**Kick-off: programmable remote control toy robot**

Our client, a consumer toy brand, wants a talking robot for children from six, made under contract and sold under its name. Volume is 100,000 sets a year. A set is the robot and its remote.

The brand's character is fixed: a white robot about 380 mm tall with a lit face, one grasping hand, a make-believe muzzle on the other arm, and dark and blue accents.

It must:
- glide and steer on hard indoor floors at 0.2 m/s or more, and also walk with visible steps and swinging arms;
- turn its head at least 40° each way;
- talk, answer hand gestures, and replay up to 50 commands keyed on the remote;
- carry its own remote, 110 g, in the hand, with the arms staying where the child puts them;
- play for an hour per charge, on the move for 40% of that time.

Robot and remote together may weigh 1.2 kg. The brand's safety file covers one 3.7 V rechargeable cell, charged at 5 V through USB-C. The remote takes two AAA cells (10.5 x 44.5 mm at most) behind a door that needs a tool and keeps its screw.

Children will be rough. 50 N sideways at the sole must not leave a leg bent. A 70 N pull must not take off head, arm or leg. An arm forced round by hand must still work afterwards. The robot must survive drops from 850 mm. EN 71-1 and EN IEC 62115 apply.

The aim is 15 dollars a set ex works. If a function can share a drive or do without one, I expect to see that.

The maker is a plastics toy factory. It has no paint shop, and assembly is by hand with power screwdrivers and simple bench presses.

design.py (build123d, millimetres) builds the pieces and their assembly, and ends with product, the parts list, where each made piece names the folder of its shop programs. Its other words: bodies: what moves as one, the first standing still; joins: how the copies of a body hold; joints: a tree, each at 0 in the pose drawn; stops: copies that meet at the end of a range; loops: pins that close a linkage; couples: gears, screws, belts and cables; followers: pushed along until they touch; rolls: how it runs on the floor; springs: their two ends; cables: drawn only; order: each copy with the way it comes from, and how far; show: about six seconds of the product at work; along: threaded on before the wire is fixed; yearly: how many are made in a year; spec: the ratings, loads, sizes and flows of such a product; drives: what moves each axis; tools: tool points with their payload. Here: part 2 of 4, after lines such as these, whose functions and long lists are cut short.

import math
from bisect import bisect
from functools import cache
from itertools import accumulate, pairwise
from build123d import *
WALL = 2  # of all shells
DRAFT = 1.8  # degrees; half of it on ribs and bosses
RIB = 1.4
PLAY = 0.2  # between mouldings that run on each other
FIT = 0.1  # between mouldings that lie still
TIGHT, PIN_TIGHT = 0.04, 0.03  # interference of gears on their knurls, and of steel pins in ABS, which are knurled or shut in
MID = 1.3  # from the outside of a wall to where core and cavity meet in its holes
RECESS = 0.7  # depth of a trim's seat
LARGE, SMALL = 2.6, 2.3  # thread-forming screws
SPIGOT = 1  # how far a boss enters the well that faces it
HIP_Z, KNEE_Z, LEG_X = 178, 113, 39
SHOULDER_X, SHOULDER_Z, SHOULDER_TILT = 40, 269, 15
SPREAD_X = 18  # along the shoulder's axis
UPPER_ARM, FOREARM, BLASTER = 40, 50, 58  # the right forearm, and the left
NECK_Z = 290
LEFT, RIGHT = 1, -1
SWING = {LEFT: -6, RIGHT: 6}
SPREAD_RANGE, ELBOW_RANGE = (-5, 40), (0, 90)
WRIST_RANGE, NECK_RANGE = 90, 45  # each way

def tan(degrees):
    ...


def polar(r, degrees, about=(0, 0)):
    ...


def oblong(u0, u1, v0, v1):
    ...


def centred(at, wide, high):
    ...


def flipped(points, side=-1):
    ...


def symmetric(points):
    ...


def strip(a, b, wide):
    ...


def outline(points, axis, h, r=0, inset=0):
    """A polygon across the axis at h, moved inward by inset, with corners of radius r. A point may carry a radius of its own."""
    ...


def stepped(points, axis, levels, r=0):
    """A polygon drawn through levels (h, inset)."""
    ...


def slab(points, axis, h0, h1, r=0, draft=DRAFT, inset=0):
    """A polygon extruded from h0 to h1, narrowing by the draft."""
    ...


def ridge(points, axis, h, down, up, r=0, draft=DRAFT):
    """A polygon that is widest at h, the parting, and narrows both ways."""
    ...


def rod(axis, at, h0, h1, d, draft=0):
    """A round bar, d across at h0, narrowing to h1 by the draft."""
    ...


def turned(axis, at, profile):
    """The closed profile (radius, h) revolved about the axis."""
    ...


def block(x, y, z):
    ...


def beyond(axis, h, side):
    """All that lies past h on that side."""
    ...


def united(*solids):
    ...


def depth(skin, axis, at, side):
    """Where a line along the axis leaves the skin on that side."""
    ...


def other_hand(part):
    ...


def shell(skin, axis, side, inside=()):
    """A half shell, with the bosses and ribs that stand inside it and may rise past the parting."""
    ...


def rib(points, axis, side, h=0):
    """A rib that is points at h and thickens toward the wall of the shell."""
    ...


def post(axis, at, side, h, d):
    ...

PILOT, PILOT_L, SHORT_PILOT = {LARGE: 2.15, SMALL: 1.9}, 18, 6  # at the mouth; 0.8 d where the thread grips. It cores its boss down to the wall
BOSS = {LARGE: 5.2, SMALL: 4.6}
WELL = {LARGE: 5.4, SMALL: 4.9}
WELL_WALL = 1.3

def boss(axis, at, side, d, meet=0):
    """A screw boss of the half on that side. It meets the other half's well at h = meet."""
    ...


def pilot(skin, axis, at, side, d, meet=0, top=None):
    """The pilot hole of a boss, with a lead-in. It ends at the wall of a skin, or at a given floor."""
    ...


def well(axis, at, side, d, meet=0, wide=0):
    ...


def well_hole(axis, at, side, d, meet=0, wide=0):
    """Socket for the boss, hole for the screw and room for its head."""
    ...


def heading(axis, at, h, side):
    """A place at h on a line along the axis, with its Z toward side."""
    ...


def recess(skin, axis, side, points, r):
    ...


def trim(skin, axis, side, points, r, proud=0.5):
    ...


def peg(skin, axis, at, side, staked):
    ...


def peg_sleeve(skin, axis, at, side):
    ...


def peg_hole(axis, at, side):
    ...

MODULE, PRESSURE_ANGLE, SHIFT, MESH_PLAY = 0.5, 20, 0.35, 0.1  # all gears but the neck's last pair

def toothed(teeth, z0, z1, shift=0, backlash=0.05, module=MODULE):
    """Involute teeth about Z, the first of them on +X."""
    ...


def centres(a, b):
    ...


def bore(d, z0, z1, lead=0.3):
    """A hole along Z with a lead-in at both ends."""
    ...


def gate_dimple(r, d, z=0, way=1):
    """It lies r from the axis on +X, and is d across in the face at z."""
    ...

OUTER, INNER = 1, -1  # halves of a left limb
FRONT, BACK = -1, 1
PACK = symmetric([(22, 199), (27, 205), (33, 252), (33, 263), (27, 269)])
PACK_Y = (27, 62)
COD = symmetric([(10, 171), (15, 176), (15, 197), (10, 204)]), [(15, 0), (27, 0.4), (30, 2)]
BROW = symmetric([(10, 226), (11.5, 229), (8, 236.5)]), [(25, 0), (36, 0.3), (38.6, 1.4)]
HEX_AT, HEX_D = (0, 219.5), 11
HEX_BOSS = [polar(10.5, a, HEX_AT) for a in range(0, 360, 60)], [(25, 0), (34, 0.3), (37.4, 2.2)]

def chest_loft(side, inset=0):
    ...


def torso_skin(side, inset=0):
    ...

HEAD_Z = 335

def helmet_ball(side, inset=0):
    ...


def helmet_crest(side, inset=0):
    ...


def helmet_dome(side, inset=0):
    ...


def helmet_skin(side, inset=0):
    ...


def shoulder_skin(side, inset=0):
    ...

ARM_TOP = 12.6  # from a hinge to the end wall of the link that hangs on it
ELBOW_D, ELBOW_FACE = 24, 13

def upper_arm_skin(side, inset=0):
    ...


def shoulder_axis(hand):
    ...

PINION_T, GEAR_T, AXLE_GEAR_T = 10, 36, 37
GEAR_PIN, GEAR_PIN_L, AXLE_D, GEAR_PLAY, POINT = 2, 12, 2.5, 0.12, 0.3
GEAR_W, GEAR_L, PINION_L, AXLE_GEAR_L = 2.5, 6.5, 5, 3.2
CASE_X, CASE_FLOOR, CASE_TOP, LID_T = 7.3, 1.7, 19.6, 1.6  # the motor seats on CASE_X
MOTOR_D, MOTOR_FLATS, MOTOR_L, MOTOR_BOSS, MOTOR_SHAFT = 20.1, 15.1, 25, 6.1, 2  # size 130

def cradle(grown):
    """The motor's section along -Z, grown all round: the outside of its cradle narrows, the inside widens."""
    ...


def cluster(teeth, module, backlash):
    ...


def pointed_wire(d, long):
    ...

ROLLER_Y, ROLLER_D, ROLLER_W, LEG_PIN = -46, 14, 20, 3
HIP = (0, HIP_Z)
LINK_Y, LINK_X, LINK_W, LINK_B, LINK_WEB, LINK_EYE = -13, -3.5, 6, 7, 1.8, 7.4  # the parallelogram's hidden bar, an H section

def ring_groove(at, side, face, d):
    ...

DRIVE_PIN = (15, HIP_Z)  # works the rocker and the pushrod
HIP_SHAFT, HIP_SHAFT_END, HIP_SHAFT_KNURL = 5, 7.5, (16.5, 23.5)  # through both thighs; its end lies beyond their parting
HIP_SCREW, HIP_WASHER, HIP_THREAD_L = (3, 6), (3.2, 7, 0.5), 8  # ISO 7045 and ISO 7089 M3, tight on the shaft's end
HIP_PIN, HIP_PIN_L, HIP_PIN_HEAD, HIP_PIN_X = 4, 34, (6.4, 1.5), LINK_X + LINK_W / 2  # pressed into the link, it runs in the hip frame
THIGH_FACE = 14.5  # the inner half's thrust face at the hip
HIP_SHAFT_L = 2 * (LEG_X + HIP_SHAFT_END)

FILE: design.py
def make_hip_shaft():
    with BuildPart() as shaft:
        add(pointed_wire(HIP_SHAFT, HIP_SHAFT_L))
        with Locations(Pos(0, 0, HIP_SHAFT_L), Rot(180, 0, 0)):  # M3 in both ends
            Hole(HIP_SCREW[0] / 2, HIP_THREAD_L)
    return shaft.part


HIP_PIN_KNURL = (0.5 - LINK_W, -0.8)


def make_hip_pin():
    with BuildPart() as pin:
        with BuildSketch(Plane.XZ):
            Polygon(*hip_pin_profile(), align=None)
        revolve(axis=Axis.Z)
    return pin.part


def hip_pin_profile():
    r, (head, high) = HIP_PIN / 2, HIP_PIN_HEAD
    return [(0, -HIP_PIN_L), (r - 0.6, -HIP_PIN_L), (r, 1 - HIP_PIN_L), (r, 0), (head / 2, 0), (head / 2, high - 0.4), (head / 2 - 0.4, high), (0, high)]


# ---------------------------------------------------------------- Slip clutch of shoulders and neck, all of it. Z runs out of the torso

JOURNAL_D, SPINDLE_D, SPINDLE_FLATS, HUB_BORE = 12, 9, 7, 3.2
HUB_FLANGE, HUB_FLANGE_Z = 9, (2.6, 4.9)
HUB_SLIT = 1.1  # of the neck's hub: the head's five cores are laid in through it, with their plugs on
COLLAR_Z, DISC_Z, DOG_Z, CLIP_Z, HUB_END = -4, (-4.7, -7.2), (-8.1, -11.1), -18.6, -21.3
CLIP_GROOVE, CLIP_D, CLIP_T = 6, 12, 0.7  # DIN 6799 6, for shafts of 7 to 9: its groove has a shoulder on the flats too
CLUTCH_TEETH, CLUTCH_R = 15, (4.8, 6.5)
LOBE_R, LOBE, LOBE_Z = 8.6, 14, -14.5  # the cam under the neck's dog, for the centre switch
NECK_STOP, FINGER_W = 10.5, 8  # the dog's finger meets a rib at this x with a flat, 3 beyond the rib's corner
CRANK_R, CRANK_BACK, CRANK_PIN_Z = 18, -8.6, (-12.4, -15.2)  # the arm swings 11 degrees for the thigh's 13
SPRING_D, SPRING_L, SPRING_COILS = 11.5, DOG_Z[1] - CLIP_Z, 2
DOG_LIFT = 1.2  # then its two lugs meet the clip: a pull on head or arm never presses the spring solid
ARM_SPRING, NECK_SPRING = (1, 13), (0.8, 12)  # wire, free length; 6.8 long while the teeth pass, 5.5 at most when solid
NECK_AXIS = Pos(0, 0, NECK_Z) * Rot(0, -90, 0)


def clutch_teeth(z, way):
    """A crown of V teeth that stands on z, one of them on +Y."""
    pitch, high = 360 / CLUTCH_TEETH, DISC_Z[1] - DOG_Z[0] - 0.1
    section = lambda r: Wire.make_polygon([(r * tan(a * pitch), r, z + way * h) for a, h in ((-0.475, 0), (-0.075, high), (0.075, high), (0.475, 0))])
    tooth = Solid.make_loft([section(r) for r in CLUTCH_R], ruled=True)
    return [Rot(0, 0, k * pitch) * tooth for k in range(CLUTCH_TEETH)]


@cache
def make_clutch_hub():
    j, s, g = JOURNAL_D / 2, SPINDLE_D / 2, CLIP_GROOVE / 2
    groove = [(s, CLIP_Z + 0.05), (g, CLIP_Z + 0.1), (g, CLIP_Z - CLIP_T - 0.05), (s, CLIP_Z - CLIP_T)]
    with BuildPart() as hub:
        with BuildSketch(Plane.XZ):
            Polygon((0, 3), (0, HUB_END), (s - 0.5, HUB_END + 0.1), (s, HUB_END + 0.6), *groove[::-1], (s, COLLAR_Z - PLAY), (j, COLLAR_Z - PLAY + 0.05), (j, 3), align=None)
        revolve(axis=Axis.Z)
        add([block((-s, s), (way * SPINDLE_FLATS / 2, way * j), (HUB_END, DISC_Z[1] - 0.2)) for way in (-1, 1)], mode=Mode.SUBTRACT)
        add(ridge(oblong(-HUB_FLANGE, HUB_FLANGE, *HUB_FLANGE_Z), "y", 0, -HUB_FLANGE, HUB_FLANGE))
        add(hub_core(), mode=Mode.SUBTRACT)
    return hub.part


def make_neck_hub():
    with BuildPart() as hub:
        add(make_clutch_hub())
        add(hub_slit(), mode=Mode.SUBTRACT)
    return hub.part


def hub_slit():
    return slab(oblong(-HUB_SLIT / 2, HUB_SLIT / 2, HUB_END - 1, HUB_FLANGE_Z[1] + 1), "y", 0, HUB_FLANGE + 1, draft=-DRAFT / 2)


def hub_core():
    r = HUB_BORE / 2
    return turned("z", (0, 0), [(0, HUB_END), (r, HUB_END), (r + 0.25, -3), (r + 1.9, -2), (r + 2.1, HUB_FLANGE_Z[1]), (0, HUB_FLANGE_Z[1])])


def clutch_face():
    """What crank and neck gear share: the thrust boss and the teeth."""
    return [rod("z", (0, 0), DISC_Z[0], COLLAR_Z - PLAY, JOURNAL_D + 3), *clutch_teeth(DISC_Z[1], -1)]


CRANK_BEND = [(-10, DISC_Z[0]), (-10 + CRANK_BACK - DISC_Z[0], CRANK_BACK)]  # its arm steps in, clear of the chest's wall
CRANK_BOSS, CRANK_BEVEL = 7, 2  # the back of the pin's boss is bevelled where it swings past that wall


def crank_bevel():
    """What the bevel takes off the tip, at 45 degrees."""
    y, run = CRANK_BEVEL - CRANK_R - CRANK_BOSS / 2, CRANK_BEVEL + 1
    return slab([(y, CRANK_BACK), (y - run, CRANK_BACK - run), (y - run, CRANK_BACK)], "x", -CRANK_BOSS, CRANK_BOSS, draft=0)


def make_crank():
    """It has no end stop: forced by hand, the arm ratchets all round, and the pushrod never bears more than the clutch's 20 N."""
    pin, thick = (0, -CRANK_R), DISC_Z[0] - DISC_Z[1]
    back = [(0, DISC_Z[0]), *CRANK_BEND, (-CRANK_R, CRANK_BACK)]
    arm = [*back, *((y + 1.2 * (k in (1, 2)), z - thick) for k, (y, z) in enumerate(back[::-1]))]
    with BuildPart() as crank:
        with BuildSketch(Plane.XY.offset(DISC_Z[0])):
            Circle(JOURNAL_D / 2 + 2)
        extrude(amount=-thick)
        add(slab(arm, "x", -5, 5, draft=0) & slab(oblong(-3.3, 3.3, -25, 5), "z", DISC_Z[0] + 1, CRANK_PIN_Z[0], draft=DRAFT / 2))
        add([Rot(0, 0, SWING[LEFT] + 180 / CLUTCH_TEETH) * solid for solid in clutch_face()])
        add([rod("z", pin, CRANK_BACK, CRANK_PIN_Z[0], CRANK_BOSS, DRAFT), rod("z", pin, *CRANK_PIN_Z, BOSS[SMALL], DRAFT / 2)])
        add(crank_bevel(), mode=Mode.SUBTRACT)
        add([bore(SPINDLE_D + PLAY, DISC_Z[1], COLLAR_Z - PLAY, 0.1), pilot(CRANK_BACK, "z", pin, 1, SMALL, top=CRANK_PIN_Z[1])], mode=Mode.SUBTRACT)
    return crank.part


def dog(*fingers):
    with BuildPart() as ring:
        with BuildSketch(Plane.XY.offset(DOG_Z[0])):
            Circle(CLUTCH_R[1] + 0.2)
            for points in fingers:
                Polygon(*points, align=None)
            with BuildSketch(mode=Mode.PRIVATE) as hole:
                Circle((SPINDLE_D + PLAY) / 2)
                Rectangle(JOURNAL_D, SPINDLE_FLATS + PLAY, mode=Mode.INTERSECT)
            add(hole.sketch, mode=Mode.SUBTRACT)
        extrude(amount=DOG_Z[1] - DOG_Z[0])
        add(clutch_teeth(DOG_Z[0], 1))
        lug = symmetric([(2, (SPINDLE_FLATS + PLAY) / 2), (2, 4.25), (1.1, 4.6)])  # between the spindle's flat and the spring
        add([Rot(0, 0, turn) * slab(lug, "z", DOG_Z[1], CLIP_Z + DOG_LIFT, draft=DRAFT / 3) for turn in (0, 180)])
    return ring.part


def make_clutch_dog():
    return dog()


def make_neck_dog():
    flat = lambda x: (x, (NECK_STOP - x * math.cos(math.radians(NECK_RANGE))) / math.sin(math.radians(NECK_RANGE)))
    with BuildPart() as neck_dog:
        add(dog(symmetric([(FINGER_W / 2, 4), flat(FINGER_W / 2), flat(0.8)])))
        add(slab([polar(r, 90 + a) for r, a in ((6.4, -LOBE), (LOBE_R, -LOBE), (LOBE_R, 0), (LOBE_R, LOBE), (6.4, LOBE))], "z", DOG_Z[1], LOBE_Z, draft=DRAFT / 2))
    return neck_dog.part


def coil(wire):
    with BuildPart() as spring:
        with BuildSketch():
            Circle(SPRING_D / 2)
            Circle(SPRING_D / 2 - wire, mode=Mode.SUBTRACT)
        extrude(amount=SPRING_L)
    return spring.part


def make_arm_spring():
    return coil(ARM_SPRING[0])


def make_neck_spring():
    return coil(NECK_SPRING[0])


def hub_keys(side):
    """Two ribs of a shell that take the hub's flange; the hub's axis is X."""
    return [rib(centred((4.2, z), 5.6, RIB), "y", side) for z in (-7.6, 7.6)]


def hub_notches(side):
    flange = slab(oblong(-HUB_FLANGE, HUB_FLANGE, *HUB_FLANGE_Z), "y", 0, side * (HUB_FLANGE + FIT / 2), inset=-FIT / 2)
    return [Rot(0, 90, 0) * flange, rod("x", (0, 0), -1, 3.5, JOURNAL_D + FIT)]


# ---------------------------------------------------------------- Hip frame, rocker and pushrods

CHEEK_X, CHEEK_Y, CHEEK_Z = (21.1, 23.4), {FRONT: -17.5, BACK: 21}, 8.5
CHEEK_OPENING = oblong(5.4, 18.5, -5.6, 5.6)
HIP_TUBES, HIP_LAND = {0: HIP_SHAFT + 4, LINK_Y: HIP_PIN + 3.6}, 16
ROCKER_X, ROCKER_Y, ROCKER_HUB, PRONG_D, PRONG_Y, PRONG_Z = 12, (19.5, 23), 14, 4.8, 12, 4.15
PIVOT_D, PIVOT_END, PIVOT_COLLAR = 6.6, 25.4, 11  # on the hip frame; its end sits in the torso's back
# A hairpin spring on the rocker's sleeve brings the feet together. Its legs press outward on two pegs of the rocker and on two screw wells of the torso.
# At the hips it gives 25 N mm at once and 365 N mm a radian more, against the 355 with which the body's weight splits the legs
BELT_SCREW, BELT_MEET = (11, 193), -16
SLEEVE_D, SLEEVE_Y, SPRING_PEG_D, SPRING_PEG_Z = 9.8, 15.5, 2.5, 7.5
HAIRPIN_WIRE, HAIRPIN_TURNS, HAIRPIN_PITCH, HAIRPIN_LEG, HAIRPIN_FREE, HAIRPIN_Y = 1.1, 1.5, 1.2, 17, -5, 16.6  # it is wound short of its turns: free, its legs stand open
HAIRPIN_R = round(BELT_SCREW[0] - WELL[LARGE] / 2 - WELL_WALL - (ROCKER_Y[0] - BELT_MEET) * tan(DRAFT / 2) - HAIRPIN_WIRE / 2, 2)
ROD_X, ROD_T, ROD_W, ROD_EYE_X = 18.9, (3.6, 3.6, 3.6, 2.6), 5, (15.5, 20.9)  # its thickness at each point of its path
ROD_EYE = (shoulder_axis(LEFT) * Pos(sum(CRANK_PIN_Z) / 2, -CRANK_R, 0)).position
ROD_PATH = [(ROD_X, HIP_Z), (ROD_X, HIP_Z + 20), polar(12.5, SHOULDER_TILT - 90, (ROD_EYE.X, ROD_EYE.Z)), (ROD_EYE.X, ROD_EYE.Z)]


def hip_bores(way):
    """Half the seat of the shaft, the bearing of one hip pin, and the opening for that leg's drive pin and wires."""
    end = LEG_X - THIGH_FACE - PLAY
    seat = lambda y, r: turned("x", (y, 0), [(a, way * h) for a, h in ((0, 0), (r, 0), (r, end - 0.6), (r + 0.6, end), (0, end))])
    return [seat(0, (HIP_SHAFT - TIGHT) / 2), seat(LINK_Y, (HIP_PIN + 0.15) / 2), slab(CHEEK_OPENING, "x", way * (CHEEK_X[0] - 0.6), way * end, 2, 0)]


def hip_windows():
    """They leave short lands for shaft and pins, which need no draft."""
    spans = [(0, HIP_SHAFT, way * 4, way * HIP_LAND) for way in (-1, 1)] + [(LINK_Y, HIP_PIN, *span) for span in ((-HIP_LAND, -9), (-4, 4), (9, HIP_LAND))]
    return [stepped(oblong(a, b, y - d / 2, y + d / 2), "z", [(-6, -0.25), (0, -0.15), (6, -0.25)]) for y, d, a, b in spans]


def make_hip_frame():
    inner, outer = CHEEK_X
    cheek = [(inner, 0), (inner + 0.15, -CHEEK_Z), (outer, -CHEEK_Z), (outer, CHEEK_Z), (inner + 0.15, CHEEK_Z)]
    with BuildPart() as frame:  # its origin is on the hip axis
        add([rod("x", (y, 0), -inner - 0.5, inner + 0.5, d) for y, d in HIP_TUBES.items()])
        add([block((-inner - 0.5, inner + 0.5), (LINK_Y, 0), (-1, 1)), block((-3, 3), (CHEEK_Y[FRONT], LINK_Y - 2), (-1, 1))])  # web, and a tab for the gate
        collar = SLEEVE_Y - PLAY
        add([block((-4, 4), (2, collar - 1), (-1, 1)), ridge(oblong(-1, 1, 0.5, collar - 1), "z", 0, -3.4, 3.4, draft=DRAFT / 2)])
        add(turned("y", (0, 0), [(0, collar - 2.2), (PIVOT_COLLAR / 2, collar - 2), (PIVOT_COLLAR / 2, collar - 0.1), (PIVOT_D / 2, collar), (PIVOT_D / 2, PIVOT_END - 0.6), (PIVOT_D / 2 - 0.5, PIVOT_END - 0.1), (0, PIVOT_END)]))
        for way in (LEFT, RIGHT):
            add(ridge(flipped(cheek, way), "y", 0, *CHEEK_Y.values(), draft=DRAFT / 2) & ridge(oblong(-30, 30, *CHEEK_Y.values()), "z", 0, -10, 10))
            fin = [(inner - 1.5, 0), (inner - 1.2, -CHEEK_Z - 2), (inner + 0.1, -CHEEK_Z - 2), (inner + 0.1, 1 - CHEEK_Z), (inner + 1, 0)]
            add(slab(flipped([*fin, *((x, -z) for x, z in fin[3:0:-1])], way), "y", -10, 4, draft=0) & ridge(oblong(-30, 30, -9, 3), "z", 0, -11, 11))  # behind the pelvis wall
            add([rod("x", (y, 0), way * (outer - 0.5), way * (LEG_X - THIGH_FACE - PLAY), d) for y, d in HIP_TUBES.items()])
            add(hip_bores(way), mode=Mode.SUBTRACT)
        add(hip_windows(), mode=Mode.SUBTRACT)
    return frame.part


def make_rocker():
    prongs = [(x, z) for x in (-ROCKER_X, ROCKER_X) for z in (-PRONG_Z, PRONG_Z)]
    with BuildPart() as rocker:  # its origin is on the hip axis
        add([slab(centred((0, 0), 2 * ROCKER_X + PRONG_D + 0.3, 2 * PRONG_Z + PRONG_D + 0.3), "y", *ROCKER_Y[::-1], PRONG_D / 2 + 0.15, 0), rod("y", (0, 0), *ROCKER_Y, ROCKER_HUB)])
        add([turned("y", at, [(0, ROCKER_Y[0]), (PRONG_D / 2 + 0.05, ROCKER_Y[0]), (PRONG_D / 2 - 0.05, PRONG_Y + 0.6), (PRONG_D / 2 - 0.6, PRONG_Y), (0, PRONG_Y)]) for at in prongs])
        x = HAIRPIN_R + (HAIRPIN_WIRE + SPRING_PEG_D) / 2
        add(slab(oblong(-x - 1.5, x + 1.5, 0, SPRING_PEG_Z + 1.5), "y", *ROCKER_Y[::-1], 1.4, 0))
        add([rod("y", at, ROCKER_Y[0], SLEEVE_Y, d, DRAFT / 2) for at, d in (((0, 0), SLEEVE_D), ((-x, SPRING_PEG_Z), SPRING_PEG_D), ((x, SPRING_PEG_Z), SPRING_PEG_D))])
        add(Rot(-90, 0, 0) * bore(PIVOT_D + PLAY, SLEEVE_Y, ROCKER_Y[1]), mode=Mode.SUBTRACT)
    return rocker.part


def make_hairpin_spring():
    with BuildPart() as spring:  # wound about Z; its legs point to -Y
        with BuildLine() as path:
            turns = Helix(HAIRPIN_PITCH, HAIRPIN_TURNS * HAIRPIN_PITCH, HAIRPIN_R)
            for end in (turns @ 0, turns @ 1):
                Line(end, end - Vector(0, HAIRPIN_LEG, 0))
        with BuildSketch(Plane.XZ.offset(HAIRPIN_LEG)):
            with Locations((HAIRPIN_R, 0)):
                Circle(HAIRPIN_WIRE / 2)
        sweep(path=path.wire())
    return spring.part


def rod_bore():
    """The upper eye's hole flares both ways, so that the rod can lean on the crank pin."""
    r, middle, flare = BOSS[SMALL] / 2 + 0.12, sum(CRANK_PIN_Z) / 2, 2 * tan(SHOULDER_TILT + DRAFT)
    return shoulder_axis(LEFT) * turned("x", (-CRANK_R, 0), [(0, middle - 2), (r + flare, middle - 2), (r, middle), (r + flare, middle + 2), (0, middle + 2)])


@cache
def make_left_pushrod():
    y_at = lambda z: DRIVE_PIN[0] + (ROD_EYE.Y - DRIVE_PIN[0]) * (z - HIP_Z) / (ROD_EYE.Z - HIP_Z)
    bar = lambda thick: symmetric([(0, -ROD_W / 2), (thick / 2, 0.1 - ROD_W / 2), (thick / 2, ROD_W / 2 - 0.1), (0, ROD_W / 2)])
    faces = shoulder_axis(LEFT) * block((CRANK_PIN_Z[0] - 0.1, CRANK_PIN_Z[1] + 0.1), (-CRANK_R - 10, 0), (-10, 10))
    with BuildPart() as pushrod:
        add(Solid.make_loft([outline([(x + u, y_at(z) + v) for u, v in bar(thick)], "z", z) for (x, z), thick in zip(ROD_PATH, ROD_T)], ruled=True))
        add(turned("x", DRIVE_PIN, [(0, ROD_EYE_X[0]), (3.15, ROD_EYE_X[0]), (3.25, ROD_X), (3.2, ROD_EYE_X[1]), (0, ROD_EYE_X[1])]))
        add(rod("x", (ROD_EYE.Y, ROD_EYE.Z), ROD_EYE.X - 5, ROD_EYE.X + 5, 9) & faces)
        add([rod_bore(), heading("x", DRIVE_PIN, 0, 1) * bore(LEG_PIN + 0.25, *ROD_EYE_X, 0.7)], mode=Mode.SUBTRACT)
    return pushrod.part


def make_right_pushrod():
    return other_hand(make_left_pushrod())


# ---------------------------------------------------------------- Neck drive

WORM_WHEEL_T, NECK_PINION_T, NECK_GEAR_T = 16, 9, 39
NECK_MODULE, NECK_BACKLASH = 0.7, 0.08  # of the last pair, at standard centres: its contact ratio is 1.37, and 1.13 with all bearing play against it
NECK_PLAY = 0.15  # of the neck's journal
WORM_D, WORM_L, WORM_WHEEL_W = 5, 8, 4  # pitch diameter
WORM_WHEEL_GATE, NECK_GEAR_GATE = (2.2, 1.5), (6, 2)  # distance from the axis, diameter of the dimple
WORM = (-1.5, 245)  # x, z
NECK_SPLIT, NECK_MOTOR_Y, NECK_LID_Y = -15.5, -9, -21.8
NECK_SHAFT_X = WORM[0] + WORM_D / 2 + MODULE * WORM_WHEEL_T / 2 + MESH_PLAY
NECK_PIN_X = NECK_SHAFT_X - centres(PINION_T, GEAR_T)
NECK_CLUSTER_Z = NECK_Z + DISC_Z[0] - GEAR_L
NECK_PINION_Z = NECK_CLUSTER_Z - 1.5
NECK_SHAFT_L, NECK_PIN_L = 45, 20
NECK_SHAFT_Z = NECK_PINION_Z + PINION_L - NECK_SHAFT_L
NECK_KNURLS = [(z - NECK_SHAFT_Z + 0.4, z - NECK_SHAFT_Z + long - 0.4) for z, long in ((WORM[1] - WORM_WHEEL_W / 2, WORM_WHEEL_W), (NECK_PINION_Z, PINION_L))]
NECK_CASE = oblong(-10, 12.2, 239, NECK_PINION_Z - PLAY)
NECK_ROOMS = [oblong(-8.6, 10.8, 241.4, 264.5), oblong(-8.6, 10.8, 268, 274.6)]
NECK_EARS, NECK_PEGS, NECK_PEG_D, EAR_T = [(-13.5, 256), (15.5, 256)], [(0, 266.2), (-7, 252)], 1.8, 1.6
NECK_MOTOR_AT = heading("y", WORM, NECK_MOTOR_Y, -1)
WORM_Z = NECK_MOTOR_Y - NECK_SPLIT - WORM_L / 2  # on the motor's shaft


def neck_half(h0, h1, floor):
    """The box that case and lid both are, from its floor to the split."""
    rooms = [slab(room, "y", NECK_SPLIT, floor, 1, DRAFT / 2) for room in NECK_ROOMS]
    thrust = slab(oblong(NECK_SHAFT_X - 2.4, 11.5, 240, WORM[1] - WORM_WHEEL_W / 2 - PLAY), "y", floor, NECK_SPLIT, draft=DRAFT / 2)
    return united(slab(NECK_CASE, "y", h0, h1, 2, DRAFT / 2).cut(*rooms), thrust, rod("y", NECK_PEGS[1], floor, NECK_SPLIT, 4.4, DRAFT / 2))


def neck_bores():
    top = NECK_CLUSTER_Z + GEAR_L
    return [rod("z", (NECK_SHAFT_X, NECK_SPLIT), 235, top, GEAR_PIN + GEAR_PLAY), rod("z", (NECK_PIN_X, NECK_SPLIT), top - NECK_PIN_L, top, GEAR_PIN - PIN_TIGHT)]


def cluster_seat(h0, h1):
    return slab(oblong(NECK_PIN_X - 2.4, NECK_PIN_X + 2.4, 276, NECK_CLUSTER_Z - PLAY), "y", h0, h1, draft=DRAFT / 2)


def make_neck_case():
    floor = NECK_MOTOR_Y - CASE_FLOOR
    with BuildPart() as case:
        add([neck_half(NECK_MOTOR_Y, NECK_SPLIT, floor), cluster_seat(NECK_MOTOR_Y, NECK_SPLIT)])
        add(slab([(-13.5, 235.4, 7), (11, 235.4, 6), (20, 253, 4), (20, 260.5, 4), (-18, 260.5, 4), (-18, 253, 4)], "y", NECK_MOTOR_Y, floor, draft=0))
        add([rod("y", at, floor, NECK_SPLIT, 8.2, DRAFT / 2) for at in NECK_EARS])
        add(NECK_MOTOR_AT * cradle(1.6).cut(cradle(FIT)))
        add([rod("y", at, NECK_SPLIT + 1, NECK_SPLIT - 2.5, NECK_PEG_D) for at in NECK_PEGS])
        add([*neck_bores(), rod("y", WORM, NECK_MOTOR_Y, floor, MOTOR_BOSS + 0.1)], mode=Mode.SUBTRACT)
        add([rod("y", at, NECK_MOTOR_Y, NECK_SPLIT, LARGE + 0.2, -DRAFT / 2) for at in NECK_EARS], mode=Mode.SUBTRACT)
    return case.part


def make_neck_lid():
    with BuildPart() as lid:
        add([neck_half(NECK_SPLIT, NECK_LID_Y, NECK_LID_Y + 1.4), cluster_seat(NECK_SPLIT, NECK_LID_Y + 1)])
        add([slab(centred(at, 8, 8), "y", NECK_SPLIT, NECK_SPLIT - EAR_T - SPIGOT, 2, 0) for at in NECK_EARS])
        add([rod("y", at, NECK_SPLIT - EAR_T, NECK_SPLIT - EAR_T - SPIGOT, BOSS[LARGE] + FIT, -10) for at in NECK_EARS], mode=Mode.SUBTRACT)  # the torso's posts locate the drive
        add([*neck_bores(), *(rod("y", at, NECK_SPLIT, NECK_SPLIT - 4, NECK_PEG_D + 0.15) for at in NECK_PEGS)], mode=Mode.SUBTRACT)
        add([rod("y", at, NECK_SPLIT, NECK_SPLIT - EAR_T, LARGE + 0.2) for at in NECK_EARS], mode=Mode.SUBTRACT)
    return lid.part


def make_neck_shaft():
    return pointed_wire(GEAR_PIN, NECK_SHAFT_L)


def make_worm():
    lead, root, tip = math.pi * MODULE, WORM_D / 2 - 1.2 * MODULE, WORM_D / 2 + 0.9 * MODULE
    half = lambda r: lead / 4 + 0.03 + (r - WORM_D / 2) * tan(PRESSURE_ANGLE)
    section = Face(Wire.make_polygon([(r, 0, way * half(r)) for r, way in ((root, -1), (tip + 0.1, -1), (tip + 0.1, 1), (root, 1))]))
    groove = Solid.sweep(section, Wire([Edge.make_helix(lead, lead, root)]), is_frenet=True)
    with BuildPart() as worm:  # one start, right-handed; a gap lies on +X at its middle
        add(Rot(0, 0, 90) * rod("z", (0, 0), 0, WORM_L, 2 * tip))
        for turn in range(-3, 3):
            add(Pos(0, 0, WORM_L / 2 + turn * lead) * groove, mode=Mode.SUBTRACT)
        add(bore(MOTOR_SHAFT - TIGHT, 0, WORM_L, 0.2), mode=Mode.SUBTRACT)
    return worm.part


def make_worm_wheel():
    with BuildPart() as wheel:
        add(toothed(WORM_WHEEL_T, 0, WORM_WHEEL_W, backlash=0.1))
        add([bore(GEAR_PIN - TIGHT, 0, WORM_WHEEL_W, 0.2), gate_dimple(*WORM_WHEEL_GATE, WORM_WHEEL_W, -1)], mode=Mode.SUBTRACT)
    return wheel.part


def make_neck_cluster():
    return cluster(NECK_PINION_T, NECK_MODULE, NECK_BACKLASH)


def make_neck_gear():
    with BuildPart() as gear:
        add([toothed(NECK_GEAR_T, *DISC_Z[::-1], -SHIFT, NECK_BACKLASH, NECK_MODULE), *clutch_face()])
        add([bore(SPINDLE_D + FIT, DISC_Z[1], COLLAR_Z - PLAY, 0.1), gate_dimple(*NECK_GEAR_GATE, COLLAR_Z - PLAY, -1)], mode=Mode.SUBTRACT)
    return gear.part


# ---------------------------------------------------------------- Torso, in the robot's own frame

both = lambda *points: [(way * x, z) for x, z in points for way in (LEFT, RIGHT)]

TORSO_SCREWS = [*((at, -10) for at in (*both((22, 282), (36, 240)), (0, 165.6))), *((at, BELT_MEET) for at in both(BELT_SCREW))]  # place, and where boss and well meet
COLLARS = [shoulder_axis(LEFT), shoulder_axis(RIGHT) * Rot(0, 180, 0), NECK_AXIS]
RIB_TRIM, RIB_PEG = [(18, 212.5), (21, 217), (38.4, 223.6, 1.5), (35, 217), (29.8, 208.8)], (28, 215.5)
SLASHES = [strip((23 + 3 * k, 221.2 + k), (24.8 + 3 * k, 225.2 + k), 1.3) for k in range(3)]
BUCKLE, BUCKLE_PEG = symmetric([(9.5, 184), (12.5, 188), (12.5, 192), (10, 194.5), (6, 194.5), (4.5, 192.5)]), (0, 188.5)
BUCKLE_Y, HEX_Y = -COD[1][-1][0], -HEX_BOSS[1][-1][0]
HEXAGON = [polar(HEX_D / 2, a, HEX_AT) for a in range(0, 360, 60)]
WINDOW_AT, WINDOW_W, RECEIVER_AT, MICROPHONE_AT = (0, 261), 8, (0, 230.5), (0, 248)
CHEST_MARKS, COLLAR_LINE = both((6.2, 254.5), (6.2, 241.8)), centred((0, 287), 38, 1.2)
COLLAR_RIM = [(21, NECK_Z - 1), (22.6, NECK_Z + 1.6), (24.6, NECK_Z + 1.6), (27, NECK_Z - 1)]  # open in front and behind
GUIDE_D, GUIDE_HEAD, BROW_Y = 3.4, 4.8, -BROW[1][-1][0]
BAFFLE_D, SPIGOT_D, GUIDE_END = 8.4, 6, -30.5
BOARD_T = 1.6
SENSOR_Y, SENSOR_Z, SENSOR_SCREWS = -26, (214, 266), [(0, 239.5), (0, 255.3)]
MAIN_Y, MAIN_AT, MAIN_SIZE, MAIN_SCREWS = 32.6, (0, 234), (49, 44), both((20.5, 216), (20.5, 252))
PACK_SCREWS, PACK_MEET = both((24, 260.4), (18.3, 207.2)), 35
WIRE_WINDOWS = [centred((0, 261.5), 22, 6), centred((0, 205.3), 20, 6.4)]
CELL_AT, CELL_SIZE, TAPE_T = (-0.75, 222.5), (41.5, 30, 8), 0.5  # 803040; it lies below the neck motor's end, with room to swell
SWITCH_Y, SWITCH_SCREW, SWITCH_PEG = (13.5, 16), (3.5, 272.6), (-3.5, 272.6)


def torso_notches(side):
    """Openings in the parting: the bores of the three collars, and the windows of the hip frame."""
    windows = [slab(oblong(way * 20, way * 26, HIP_Z - CHEEK_Z, HIP_Z + CHEEK_Z), "y", 0, CHEEK_Y[side] + side * FIT, draft=DRAFT / 2, inset=-FIT / 2) for way in (LEFT, RIGHT)]
    return [*(place * rod("x", (0, 0), COLLAR_Z - 1, 2, JOURNAL_D + play) for place, play in zip(COLLARS, (0.3, 0.3, NECK_PLAY))), *windows]


def torso_half(side, inside):
    collars = [place * rib(oblong(COLLAR_Z, -1.6, -9, 9), "y", side) for place in COLLARS]
    thrust = turned("x", (0, 0), [(0, -1.5), (11, -1.5), (9.5, 0.1), (5, 0.35), (0, 0.35)]) & beyond("y", 0, side)
    rims = [stepped(flipped(COLLAR_RIM, way), "y", [(0, 0), (side * 11, 0.2), (side * 12.5, 0.9)]).cut(chest_loft(side, MID)) for way in (LEFT, RIGHT)]
    return united(shell(torso_skin, "y", side, [*collars, *inside]), *rims, *(place * thrust for place in COLLARS)).cut(*torso_notches(side))


def dimple(skin, axis, at, side, d, deep=0.5):
    return rod(axis, at, depth(skin(side), axis, at, side) - side * deep, side * 70, d, -10)


@cache
def make_torso_front():
    pegs = both(RIB_PEG)
    inside = [boss("y", at, FRONT, LARGE, meet) for at, meet in TORSO_SCREWS]
    inside += [post("y", at, FRONT, EAR_T - NECK_SPLIT, BOSS[LARGE]) for at in NECK_EARS]
    inside += [post("y", at, FRONT, -SENSOR_Y, BOSS[SMALL]) for at in SENSOR_SCREWS]
    inside += [post("y", at, FRONT, FIT - SENSOR_Y, BAFFLE_D) for at in (WINDOW_AT, HEX_AT)]
    inside += [peg_sleeve(torso_skin, "y", at, FRONT) for at in (*pegs, BUCKLE_PEG)]
    inside += [rib(oblong(x - RIB / 2, x + RIB / 2, z + PLAY, NECK_Z), "y", FRONT, 15) for x, z in ((NECK_PIN_X, NECK_CLUSTER_Z + GEAR_L), (NECK_SHAFT_X, NECK_PINION_Z + PINION_L))]  # keep the neck's gears down
    with BuildPart() as torso:
        add(torso_half(FRONT, inside))
        add([pilot(torso_skin, "y", at, FRONT, LARGE, meet) for at, meet in TORSO_SCREWS], mode=Mode.SUBTRACT)
        add([pilot(torso_skin, "y", at, FRONT, LARGE, top=NECK_SPLIT - EAR_T) for at in NECK_EARS], mode=Mode.SUBTRACT)
        add([pilot(torso_skin, "y", at, FRONT, SMALL, top=SENSOR_Y) for at in SENSOR_SCREWS], mode=Mode.SUBTRACT)
        add([recess(chest_loft, "y", FRONT, points, 1) for points in (RIB_TRIM, flipped(RIB_TRIM), centred(WINDOW_AT, WINDOW_W, WINDOW_W))], mode=Mode.SUBTRACT)
        add([slab(points, "y", face + RECESS, face - 1, 1, 0) for points, face in ((BUCKLE, BUCKLE_Y), (HEXAGON, HEX_Y))], mode=Mode.SUBTRACT)
        add([turned("y", at, [(0, -20), (SPIGOT_D / 2 + 0.25, -20), ((SPIGOT_D + FIT) / 2, -33.6), ((SPIGOT_D + FIT) / 2, -50), (0, -50)]) for at in (WINDOW_AT, HEX_AT)], mode=Mode.SUBTRACT)
        add([peg_hole("y", at, FRONT) for at in (*pegs, BUCKLE_PEG)], mode=Mode.SUBTRACT)
        add([rod("y", RECEIVER_AT, -20, -50, GUIDE_D + FIT), rod("y", RECEIVER_AT, BROW_Y + RECESS, -50, GUIDE_HEAD + FIT), rod("y", MICROPHONE_AT, -20, -50, 1.6)], mode=Mode.SUBTRACT)
        add([slab(flipped(points, way), "y", -15, -50, 0.5, 0) for points in SLASHES for way in (LEFT, RIGHT)], mode=Mode.SUBTRACT)
        add([dimple(chest_loft, "y", at, FRONT, 3, 0.7) for at in both((12, MICROPHONE_AT[1]))], mode=Mode.SUBTRACT)
        add([*(dimple(chest_loft, "y", at, FRONT, 1.8) for at in CHEST_MARKS), recess(chest_loft, "y", FRONT, COLLAR_LINE, 0.4)], mode=Mode.SUBTRACT)
        add(rod("y", MICROPHONE_AT, -30, -50, 10.4).cut(rod("y", MICROPHONE_AT, -30, -50, 8), chest_loft(FRONT, RECESS)), mode=Mode.SUBTRACT)
    return torso.part

@cache
def make_torso_back():
    wall, (x, z), (long, wide, thick) = PACK_Y[0] - WALL, CELL_AT, CELL_SIZE
    inside = [well("y", at, BACK, LARGE, meet) for at, meet in TORSO_SCREWS]
    inside += [post("y", HIP, BACK, ROCKER_Y[1] + PLAY, PIVOT_COLLAR - 1)]
    inside += [rib(flipped(oblong(NECK_STOP + FIT, 19, NECK_Z + DOG_Z[1] + 0.3, NECK_Z + DOG_Z[0] - 0.5), way), "y", BACK, 3) for way in (LEFT, RIGHT)]  # the neck's stops, braced on the screw wells
    inside += [post("y", SWITCH_SCREW, BACK, SWITCH_Y[1], BOSS[SMALL]), post("y", SWITCH_PEG, BACK, SWITCH_Y[1], 3), post("y", SWITCH_PEG, BACK, SWITCH_Y[0] + 0.5, 1.6)]
    inside += [post("y", WORM, BACK, NECK_MOTOR_Y + MOTOR_L + FIT, 9).cut(rod("y", WORM, 0, 40, MOTOR_BOSS + 0.7, DRAFT / 2))]  # behind the motor
    pocket = [centred((x - long / 2 - 1.2, z), RIB, 14), centred((x + long / 2 + 2.7, z - 8), RIB, 8), *(centred((u, z - wide / 2 - 1.2), 5, RIB) for u in (-13.5, 13.5))]
    inside += [rib(points, "y", BACK, wall - thick) for points in pocket]
    with BuildPart() as torso:
        add(torso_half(BACK, inside))
        add([rod("y", at, MAIN_Y, PACK_Y[0] - 0.5, BOSS[SMALL], -DRAFT) for at in MAIN_SCREWS])
        add([rod("y", at, PACK_MEET + SPIGOT, PACK_Y[0] - 0.5, BOSS[LARGE], -DRAFT / 2) for at in PACK_SCREWS])
        add([well_hole("y", at, BACK, LARGE, meet) for at, meet in TORSO_SCREWS], mode=Mode.SUBTRACT)
        add([pilot(MAIN_Y - SHORT_PILOT, "y", at, FRONT, SMALL, top=MAIN_Y) for at in MAIN_SCREWS], mode=Mode.SUBTRACT)
        add([pilot(PACK_Y[0], "y", at, FRONT, LARGE, PACK_MEET) for at in PACK_SCREWS], mode=Mode.SUBTRACT)
        add([pilot(torso_skin, "y", SWITCH_SCREW, BACK, SMALL, top=SWITCH_Y[1]), rod("y", HIP, PIVOT_END + 0.4, ROCKER_Y[1], PIVOT_D + PLAY, -DRAFT / 2)], mode=Mode.SUBTRACT)
        add([slab(points, "y", wall - 1, PACK_Y[0] + 1, 2, 0) for points in WIRE_WINDOWS], mode=Mode.SUBTRACT)
    return torso.part


@cache
def make_left_rib_trim(staked=True):
    with BuildPart() as rib_trim:
        add([trim(chest_loft, "y", FRONT, RIB_TRIM, 1, 0.8), peg(chest_loft, "y", RIB_PEG, FRONT, staked)])
    return rib_trim.part


def make_right_rib_trim(staked=True):
    return other_hand(make_left_rib_trim(staked))


def flat_trim(points, face):
    return stepped(points, "y", [(face + RECESS, FIT), (face - 0.4, FIT), (face - 0.8, 0.5)], 1)


def make_buckle(staked=True):
    with BuildPart() as buckle:
        add([flat_trim(BUCKLE, BUCKLE_Y), peg(torso_skin, "y", BUCKLE_PEG, FRONT, staked)])
    return buckle.part


def window_spigot(at, face):
    return turned("y", at, [(1.6, face), (SPIGOT_D / 2, face), (SPIGOT_D / 2, face + 3.6), (SPIGOT_D / 2 - 0.3, face + 4), (1.65, face + 4)])


def make_hexagon_window():
    with BuildPart() as window:
        add([flat_trim(HEXAGON, HEX_Y), window_spigot(HEX_AT, HEX_Y)])
    return window.part


def make_light_guide():
    """Dark to the eye and clear to infrared, it leads light from a wide angle onto the receiver's lens."""
    r, head, seat = GUIDE_D / 2, GUIDE_HEAD / 2, BROW_Y + RECESS
    with BuildPart() as guide:
        add(turned("y", RECEIVER_AT, [(0, BROW_Y - 0.3), (head - 0.4, BROW_Y - 0.3), (head, BROW_Y + 0.1), (head, seat), (r, seat), (r, seat + 1.3), (r - 0.15, GUIDE_END), (0, GUIDE_END)]))
    return guide.part


def make_square_window():
    with BuildPart() as window:
        add(trim(chest_loft, "y", FRONT, centred(WINDOW_AT, WINDOW_W, WINDOW_W), 1, 0.7))
        add(window_spigot(WINDOW_AT, depth(chest_loft(FRONT), "y", WINDOW_AT, FRONT)))
    return window.part



SPEAKER_AT, SPEAKER_Y, SPEAKER_D, SPEAKER_RIM = (0, 245), PACK_Y[1] - WALL - 1, 36, 2.4
RING_Y, RING_SCREWS = 55, both((21.6, 245))
SLOT_W, SLOT_PITCH = 2.2, 4
SIDE_PANEL, SIDE_PANEL_Y = strip((27.8, 211), (31.7, 242), 5), 38  # it runs out at the back
PORT_Y, PORT_AT, PORT_SIZE, PORT_SCREWS = 54.5, (0, 214.7), (27, 19), both((10.2, 220.8))
USB_AT, USB_OPENING, SLIDE_AT, LAMP_AT = (-6, 210), (9.3, 4.6), (7, 210), (0, 215.3)  # USB-C
SLIDE_PINS, SLIDE_LEGS, SLIDE_HOLES, SLIDE_TRAVEL = (-2, 0, 2), (-4.1, 4.1), (0.9, 1.3), 2


def pack_skin(inset=0):
    return stepped(PACK, "y", [(PACK_Y[0] - inset, inset - inset * tan(DRAFT)), (PACK_Y[1] - 6 - 0.3 * inset, 0.8 + inset), (PACK_Y[1] - inset, 4 + 0.6 * inset)], 6)


@cache
def make_back_cover():
    wall, r = PACK_Y[1] - WALL, SPEAKER_D / 2
    stand = lambda at, y, d: rod("y", at, y, PACK_Y[1], d, -DRAFT / 2)
    seat = turned("y", SPEAKER_AT, [(r - SPEAKER_RIM, wall + 1), (r - SPEAKER_RIM, SPEAKER_Y), (r + FIT, SPEAKER_Y), (r + 0.2, SPEAKER_Y - 1.6), (r + 1.4, SPEAKER_Y - 1.6), (r + 1.6, wall + 1)])
    inside = [seat, *(stand(at, PACK_MEET, WELL[LARGE] + 2 * WELL_WALL) for at in PACK_SCREWS), *(stand(at, RING_Y, BOSS[SMALL]) for at in RING_SCREWS), *(stand(at, PORT_Y, BOSS[SMALL]) for at in PORT_SCREWS)]
    slots = [centred((0, SPEAKER_AT[1] + v), 2 * math.sqrt((r - SPEAKER_RIM - 1) ** 2 - v * v), SLOT_W) for v in range(-3 * SLOT_PITCH, 4 * SLOT_PITCH, SLOT_PITCH)]
    with BuildPart() as cover:
        add(pack_skin().cut(pack_skin(WALL).cut(*inside)))
        add([well_hole("y", at, BACK, LARGE, PACK_MEET) for at in PACK_SCREWS], mode=Mode.SUBTRACT)
        add([pilot(top + SHORT_PILOT, "y", at, BACK, SMALL, top=top) for points, top in ((RING_SCREWS, RING_Y), (PORT_SCREWS, PORT_Y)) for at in points], mode=Mode.SUBTRACT)
        add([slab(points, "y", wall - 0.5, PACK_Y[1], 1, 0) for points in (*slots, centred(USB_AT, *USB_OPENING), centred(SLIDE_AT, 5, 2.5))], mode=Mode.SUBTRACT)
        add([slab(flipped(SIDE_PANEL, way), "y", SIDE_PANEL_Y, PACK_Y[1], draft=-DRAFT / 2).cut(pack_skin(0.5)) for way in (LEFT, RIGHT)], mode=Mode.SUBTRACT)
        add(rod("y", LAMP_AT, wall - 0.5, PACK_Y[1], 2), mode=Mode.SUBTRACT)
    return cover.part


def make_speaker_ring():
    r, reach = SPEAKER_D / 2, RING_SCREWS[0][0]
    with BuildPart() as ring:  # Z points to the speaker
        with BuildSketch():
            Circle(r)
            SlotCenterToCenter(2 * reach, 6)
            Circle(r - 2.4, mode=Mode.SUBTRACT)
            with GridLocations(2 * reach, 0, 2, 1):
                Circle(SMALL / 2 + FIT, mode=Mode.SUBTRACT)
        extrude(amount=-EAR_T)
        add(turned("z", (0, 0), [(r - 2.2, 0), (r - 0.2, 0), (r - 0.4, SPEAKER_Y - 1.2 - RING_Y), (r - 1.8, SPEAKER_Y - 1.2 - RING_Y)]))
    return ring.part


# ---------------------------------------------------------------- Bare boards


def bare_board(points, r, holes, d=SMALL + 0.2, pins=()):
    with BuildPart() as board:
        add(slab(points, "z", 0, BOARD_T, r, 0))
        with Locations(*holes):
            Hole(d / 2)
        for at, pin in pins:
            with Locations(at):
                Hole(pin / 2)
    return board.part


def facing(points, side):
    """Places (x, z) on the robot, as a board that faces side has them."""
    return flipped(points, -side)


def board_at(y, side):
    """An upright board with its underside at y; its Y is the robot's Z."""
    return Location(Plane((0, y, 0), x_dir=(-side, 0, 0), z_dir=(0, side, 0)))


MAIN_PLUGS = {"head": (11.8, 252.6), "centre switch": (3.4, 252.6), "neck motor": (-4.6, 252.4), "speaker": (-13.2, 252.4), "sensors": (21, 229),
              "port": (12.8, 216), "cell": (4.6, 216.4), "left wheel": (-3.8, 216.4), "right wheel": (-12.4, 216.4)}
PIN_OFFSET = {"cell": 1.25, "right wheel": 2, "speaker": 2}  # JST XH, and PH with three ways of which the outer two are used
SENSOR_PLUG, PORT_PLUG, EYE_PLUG = (0, 225.4), (0, 219.6), (-12.6, 321.4)
MAIN_BOARD = centred(MAIN_AT, *MAIN_SIZE), 2, MAIN_SCREWS
SENSOR_BOARD = oblong(-10, 10, *SENSOR_Z), 2, SENSOR_SCREWS
PORT_BOARD = centred(PORT_AT, *PORT_SIZE), 2, PORT_SCREWS


def make_main_board():
    return bare_board(*MAIN_BOARD)


def make_sensor_board():
    return bare_board(*SENSOR_BOARD)


def make_port_board():
    (x, y), = facing([SLIDE_AT], BACK)
    return bare_board(*PORT_BOARD, pins=[((x + u, y), d) for row, d in zip((SLIDE_PINS, SLIDE_LEGS), SLIDE_HOLES) for u in row])


# ---------------------------------------------------------------- Head, in the robot's own frame

HELMET_SCREWS = both((9, 367.5), (21, 304.8))
FACE, FACE_R = oblong(-31, 31, 308, 362), 15
VISOR_Y, VISOR_T = -12.6, 1.5  # its rim
MASK_Y, MASK_T, MASK_SCREWS = -23.5, 1.4, [(0, 365.2), (0, 304.8)]
EYE_X, EYE_Z, DOT_PITCH, DOT_D, EYE_COLUMNS, EYE_ROWS = 15, 339, 2.9, 2, 7, 5
EYE_BOARD = symmetric([(19.5, 316, 2), (26, 323, 2), (26, 348.6, 4)]), 0, both((22, 324))
STUD_D, STUD_HEAD = 2.2, (3.8, 0.9)
CROWN_Z, CROWN_Y, CROWN_PEG, CROWN_BOSS = 362, -18.4, (0, 369.9), (0, 363)
EAR, EAR_X = [(0, -13, 0), (15, -12.5, 11), (15, 12.5, 11), (0, 13, 0)], (33.2, 42.2)
FOIL, FOIL_T, FOIL_PAD = (12, 9), 0.1, (18.4, 320)


def dots():
    """The dots of both eyes as (column, row, x, z); the four corners of each field are empty."""
    last = EYE_COLUMNS - 1, EYE_ROWS - 1
    cells = [(i, j) for i in range(EYE_COLUMNS) for j in range(EYE_ROWS) if i not in (0, last[0]) or j not in (0, last[1])]
    return [(i + EYE_COLUMNS * (way > 0), j, way * EYE_X + (i - last[0] / 2) * DOT_PITCH, EYE_Z + (j - last[1] / 2) * DOT_PITCH) for way in (-1, 1) for i, j in cells]


def face_prism(inset, y=VISOR_Y):
    """The face's outline, drawn forward from y."""
    return slab(FACE, "y", y, -45, FACE_R, inset=inset + (VISOR_Y - y) * tan(DRAFT))


def helmet_notches(side):
    ears = [slab([(y, HEAD_Z + z, r) for y, z, r in EAR], "x", way * (EAR_X[0] + 1), way * 50, draft=0, inset=-FIT) for way in (LEFT, RIGHT)]
    return [*(NECK_AXIS * notch for notch in hub_notches(side)), *(ears if side == BACK else [face_prism(-FIT, -6)])]


@cache
def make_helmet_front():
    rim = slab(FACE, "y", VISOR_Y - RIB, -45, FACE_R, -DRAFT / 2, -1.5)
    inside = [rim, *(NECK_AXIS * key for key in hub_keys(FRONT)), *(boss("y", at, FRONT, SMALL) for at in HELMET_SCREWS), *(post("y", at, FRONT, -VISOR_Y, BOSS[SMALL]) for at in MASK_SCREWS)]
    with BuildPart() as helmet:
        add(shell(helmet_skin, "y", FRONT, [*inside, peg_sleeve(helmet_crest, "y", CROWN_PEG, FRONT)]))
        add(helmet_notches(FRONT), mode=Mode.SUBTRACT)
        add([block((-22, 22), (CROWN_Y, -40), (CROWN_Z - 2, 380)).cut(helmet_dome(FRONT, RECESS)), peg_hole("y", CROWN_PEG, FRONT)], mode=Mode.SUBTRACT)
        add([pilot(helmet_skin, "y", at, FRONT, SMALL) for at in HELMET_SCREWS], mode=Mode.SUBTRACT)
        add([pilot(VISOR_Y - SHORT_PILOT, "y", at, FRONT, SMALL, top=VISOR_Y) for at in MASK_SCREWS], mode=Mode.SUBTRACT)
        add(cheek_dimples(), mode=Mode.SUBTRACT)
    return helmet.part


def cheek_dimples():
    return [dimple(helmet_skin, "y", at, FRONT, 1.6, 1) for at in both((38.2, 321))]


@cache
def make_helmet_back():
    props = [rib(centred((way * (EAR_X[0] - FIT - 0.25 - RIB / 2), HEAD_Z), RIB, 10), "y", BACK) for way in (LEFT, RIGHT)]  # behind the ears
    with BuildPart() as helmet:
        add(shell(helmet_skin, "y", BACK, [*props, *(NECK_AXIS * key for key in hub_keys(BACK)), *(well("y", at, BACK, SMALL) for at in HELMET_SCREWS)]))
        add(helmet_notches(BACK), mode=Mode.SUBTRACT)
        add([well_hole("y", at, BACK, SMALL) for at in HELMET_SCREWS], mode=Mode.SUBTRACT)
    return helmet.part


def face_dome(inset, y=VISOR_Y):
    return face_prism(inset, y) & helmet_ball(FRONT, inset + 0.4)


def make_visor():
    with BuildPart() as visor:
        add(face_dome(0))
        add([slab(centred((way * 31.6, HEAD_Z), 3.8, 16), "y", VISOR_Y, VISOR_Y - RIB, 1, 0) for way in (LEFT, RIGHT)])  # tabs
        add(face_dome(VISOR_T, -10), mode=Mode.SUBTRACT)
    return visor.part


def make_light_mask(staked=True):
    inset, back = VISOR_T + PLAY, VISOR_Y + EAR_T
    board = MASK_Y + MASK_T + BOARD_T
    head, high = STUD_HEAD
    with BuildPart() as mask:
        add(face_dome(inset, back) & beyond("y", MASK_Y, BACK))
        add([slab(centred((x, (z + edge) / 2), 8, abs(z - edge) + 6), "y", back, VISOR_Y, 2.5, 0) for (x, z), edge in zip(MASK_SCREWS, (361, 309))])
        add([slab(centred((way * 30.5, HEAD_Z), 5, 10), "y", back, VISOR_Y, 1, 0) for way in (LEFT, RIGHT)])
        add(face_dome(inset + MASK_T, -9) & beyond("y", MASK_Y + MASK_T, BACK), mode=Mode.SUBTRACT)
        add(slab(EYE_BOARD[0], "y", board, MASK_Y + MASK_T, inset=-FIT), mode=Mode.SUBTRACT)  # room for its corners
        for at in EYE_BOARD[2]:  # heat-staked over the board
            add(rod("y", at, MASK_Y + 1, board + (0 if staked else high * (head / STUD_D) ** 2), STUD_D))
            add([rod("y", at, board, board + high, head)] * staked)
        add([rod("y", (x, z), MASK_Y, MASK_Y + MASK_T, DOT_D) for *_, x, z in dots()], mode=Mode.SUBTRACT)
        add([rod("y", at, back, VISOR_Y, SMALL + 0.2) for at in MASK_SCREWS], mode=Mode.SUBTRACT)
    return mask.part


def make_eye_board():
    return bare_board(*EYE_BOARD, STUD_D + 0.2)


def make_crown_trim(staked=True):
    face = depth(helmet_crest(FRONT), "y", CROWN_BOSS, FRONT)
    lens = turned("y", CROWN_BOSS, [(0, face - 1.2), (2.4, face - 1.2), (3, face - 2.2), (4.6, face - 2.2), (5.2, face + 3), (0, face + 3)])
    with BuildPart() as crown:
        add([(block((-21, 21), (CROWN_Y - FIT, -40), (CROWN_Z, 380)) & helmet_dome(FRONT, -0.6)).cut(helmet_dome(FRONT, RECESS - 0.05)), peg(helmet_crest, "y", CROWN_PEG, FRONT, staked)])
        add(lens.cut(helmet_dome(FRONT, -0.1)))
    return crown.part


def make_ear():
    x0, x1 = EAR_X
    flange = [(0, -14.5, 0), (16.5, -14, 12.5), (16.5, 14, 12.5), (0, 14.5, 0)]
    with BuildPart() as ear:  # its origin is the head's centre
        add([stepped(EAR, "x", [(x0, 0), (x1 - 1.5, 0.2), (x1, 1.7)]), slab(flange, "x", x0, x0 + 1.2, draft=0)])
        add(stepped(EAR, "x", [(x0, 1.5), (x1 - 2.2, 1.7), (x1 - 1.5, 2.4)]), mode=Mode.SUBTRACT)
    return ear.part


def make_touch_foil():
    with BuildPart() as foil:
        with BuildSketch():
            RectangleRounded(*FOIL, 1)
        extrude(amount=FOIL_T)
    return foil.part


# ---------------------------------------------------------------- Friction hinge of spread, elbows and thumb

EYE_D, EYE_W, EYE_BORE, STEM_W, STEM_L = 13, 4, 5.55, 8, 19.5
EYE_FLANGE, EYE_FLANGE_Z = 5, (-14.7, -17.7)
RING_CORD, RING_GAP = 2, 1.6  # an O-ring of NBR 70, squeezed by a fifth
HINGE_RING, THUMB_RING, WRIST_RING = 9, 5, 7  # their bores; they hold 0.53, 0.21 and 0.23 N m
HINGE_MEET = EYE_W / 2 + RING_GAP


def make_hinge_eye():
    with BuildPart() as eye:
        with BuildSketch():
            Circle(EYE_D / 2)
            with Locations((0, -STEM_L / 2)):
                Rectangle(STEM_W, STEM_L)
        extrude(amount=EYE_W / 2, both=True)
        add(ridge(oblong(-EYE_FLANGE, EYE_FLANGE, *EYE_FLANGE_Z), "z", 0, -EYE_FLANGE, EYE_FLANGE, draft=DRAFT / 2))
        add(bore(EYE_BORE, -EYE_W / 2, EYE_W / 2), mode=Mode.SUBTRACT)
    return eye.part


def hinge_boss(axis, at, side, ring=HINGE_RING):
    """The pin that an eye turns on, with the cross of ribs that the ring presses it against."""
    r = ring / 2 + 0.8 * RING_CORD
    return [boss(axis, at, side, LARGE, -side * HINGE_MEET), *(rib(strip(polar(-r, a, at), polar(r, a, at), RIB), axis, side, EYE_W / 2) for a in (45, 135))]


def hinge_well(axis, at, side, ring=HINGE_RING):
    """The well whose end presses on the ring."""
    return axis, at, side, LARGE, side * HINGE_MEET, ring + RING_CORD / 2


def ring_pilot(axis, at, side):
    """Centres the ring on its well."""
    return rod(axis, at, side * (HINGE_MEET + 0.5), side * (HINGE_MEET - 1), HINGE_RING - 0.1, DRAFT)


def stem_rib(axis, side):
    return rib(oblong(-25, 25, EYE_FLANGE_Z[1] - 0.2 - RIB, EYE_FLANGE_Z[1] - 0.2), axis, side)


def stem_notches(axis, side, wide=EYE_W, deep=STEM_W):
    """The seat of an eye's stem and flange in the top of a link."""
    seat = lambda points, h: slab(points, axis, 0, side * (h + FIT / 2), draft=DRAFT / 2, inset=-FIT * 0.8)
    return [seat(oblong(-wide / 2, wide / 2, -STEM_L - 1, 1 - ARM_TOP), deep / 2), seat(oblong(-EYE_FLANGE, EYE_FLANGE, *EYE_FLANGE_Z), EYE_FLANGE)]


def along(at, degrees, s, off):
    """The point s along a link that is swung out from plumb about at, and off to its upper side."""
    return polar(off, degrees, polar(s, degrees - 90, at))


# ---------------------------------------------------------------- Shoulder; X is its axis

SPREAD_AT, SHOULDER_SCREW = (SPREAD_X, 0), (11.5, 12.5)
INSERT, INSERT_PEG = [(2, 5.2), (24.6, 4.5), (25.7, -10.3), (2.2, -17.2)], (8.3, 0)


def shoulder_notches(side):
    low, high = SPREAD_RANGE
    arm = [along(SPREAD_AT, *p) for p in ((low, 10, -9.7), (low, 40, -9.7), (high, 40, 9.7), (high, 10, 9.7), ((low + high) / 2, 12, 0))]
    return [*hub_notches(side), slab(arm, "y", 0, side * 9.6), slab([(30, -6), (27, 14), (42, 14), (42, -6)], "y", 0, side * 1.8)]


def boss_core(wall=0):
    """The hinge's long boss is cored from outside, under the insert."""
    return rod("y", SPREAD_AT, -6.6 + wall, -30, 2.8 + 2 * wall, -DRAFT / 2)


@cache
def make_left_shoulder_front():
    stops = [post("y", along(SPREAD_AT, a, 7.7, way * (STEM_W / 2 + 1.55)), FRONT, -1.5, 3) for a, way in zip(SPREAD_RANGE, (-1, 1))]
    inside = [*hub_keys(FRONT), *hinge_boss("y", SPREAD_AT, FRONT), *stops, boss("y", SHOULDER_SCREW, FRONT, SMALL), peg_sleeve(shoulder_skin, "y", INSERT_PEG, FRONT)]
    with BuildPart() as shoulder:
        add(shell(shoulder_skin, "y", FRONT, inside))
        add(shoulder_notches(FRONT), mode=Mode.SUBTRACT)
        add([recess(shoulder_skin, "y", FRONT, INSERT, 2), peg_hole("y", INSERT_PEG, FRONT)], mode=Mode.SUBTRACT)
        add([pilot(-5, "y", SPREAD_AT, FRONT, LARGE, HINGE_MEET), boss_core(), pilot(shoulder_skin, "y", SHOULDER_SCREW, FRONT, SMALL)], mode=Mode.SUBTRACT)
    return shoulder.part


SHOULDER_WELLS = [hinge_well("y", SPREAD_AT, BACK), ("y", SHOULDER_SCREW, BACK, SMALL)]


@cache
def make_left_shoulder_back():
    with BuildPart() as shoulder:
        add(shell(shoulder_skin, "y", BACK, [*hub_keys(BACK), *(well(*w) for w in SHOULDER_WELLS)]))
        add(shoulder_notches(BACK), mode=Mode.SUBTRACT)
        add(ring_pilot("y", SPREAD_AT, BACK))
        add([well_hole(*w) for w in SHOULDER_WELLS], mode=Mode.SUBTRACT)
    return shoulder.part


@cache
def make_left_shoulder_insert(staked=True):
    with BuildPart() as insert:
        add([trim(shoulder_skin, "y", FRONT, INSERT, 2), peg(shoulder_skin, "y", INSERT_PEG, FRONT, staked)])
    return insert.part


def make_right_shoulder_front():
    return other_hand(make_left_shoulder_front())


def make_right_shoulder_back():
    return other_hand(make_left_shoulder_back())


def make_right_shoulder_insert(staked=True):
    return other_hand(make_left_shoulder_insert(staked))


# ---------------------------------------------------------------- Upper arm; its origin is the spread hinge

ELBOW_AT, UPPER_ARM_SCREW = (0, -UPPER_ARM), (0, -26.5)
UPPER_ARM_WELLS = [hinge_well("x", ELBOW_AT, INNER), ("x", UPPER_ARM_SCREW, INNER, SMALL)]


def upper_arm_notches(side):
    """The seat of its own eye, and the slot whose ends stop the forearm's."""
    w, z = STEM_W / 2 + 0.05, -UPPER_ARM
    slot = [(w, z - 6), (w, z - 16), (-16, z - 16), (-16, z + w), (-6, z + w), (-6, z - 6)]
    return [*stem_notches("x", side), slab(slot, "x", 0, side * (EYE_W / 2 + PLAY), draft=0)]


@cache
def make_left_upper_arm_outer():
    with BuildPart() as arm:
        add(shell(upper_arm_skin, "x", OUTER, [stem_rib("x", OUTER), *hinge_boss("x", ELBOW_AT, OUTER), boss("x", UPPER_ARM_SCREW, OUTER, SMALL)]))
        add([*upper_arm_notches(OUTER), ring_groove(ELBOW_AT, OUTER, ELBOW_FACE, 12)], mode=Mode.SUBTRACT)
        add([pilot(upper_arm_skin, "x", ELBOW_AT, OUTER, LARGE, -HINGE_MEET), pilot(upper_arm_skin, "x", UPPER_ARM_SCREW, OUTER, SMALL)], mode=Mode.SUBTRACT)
    return arm.part
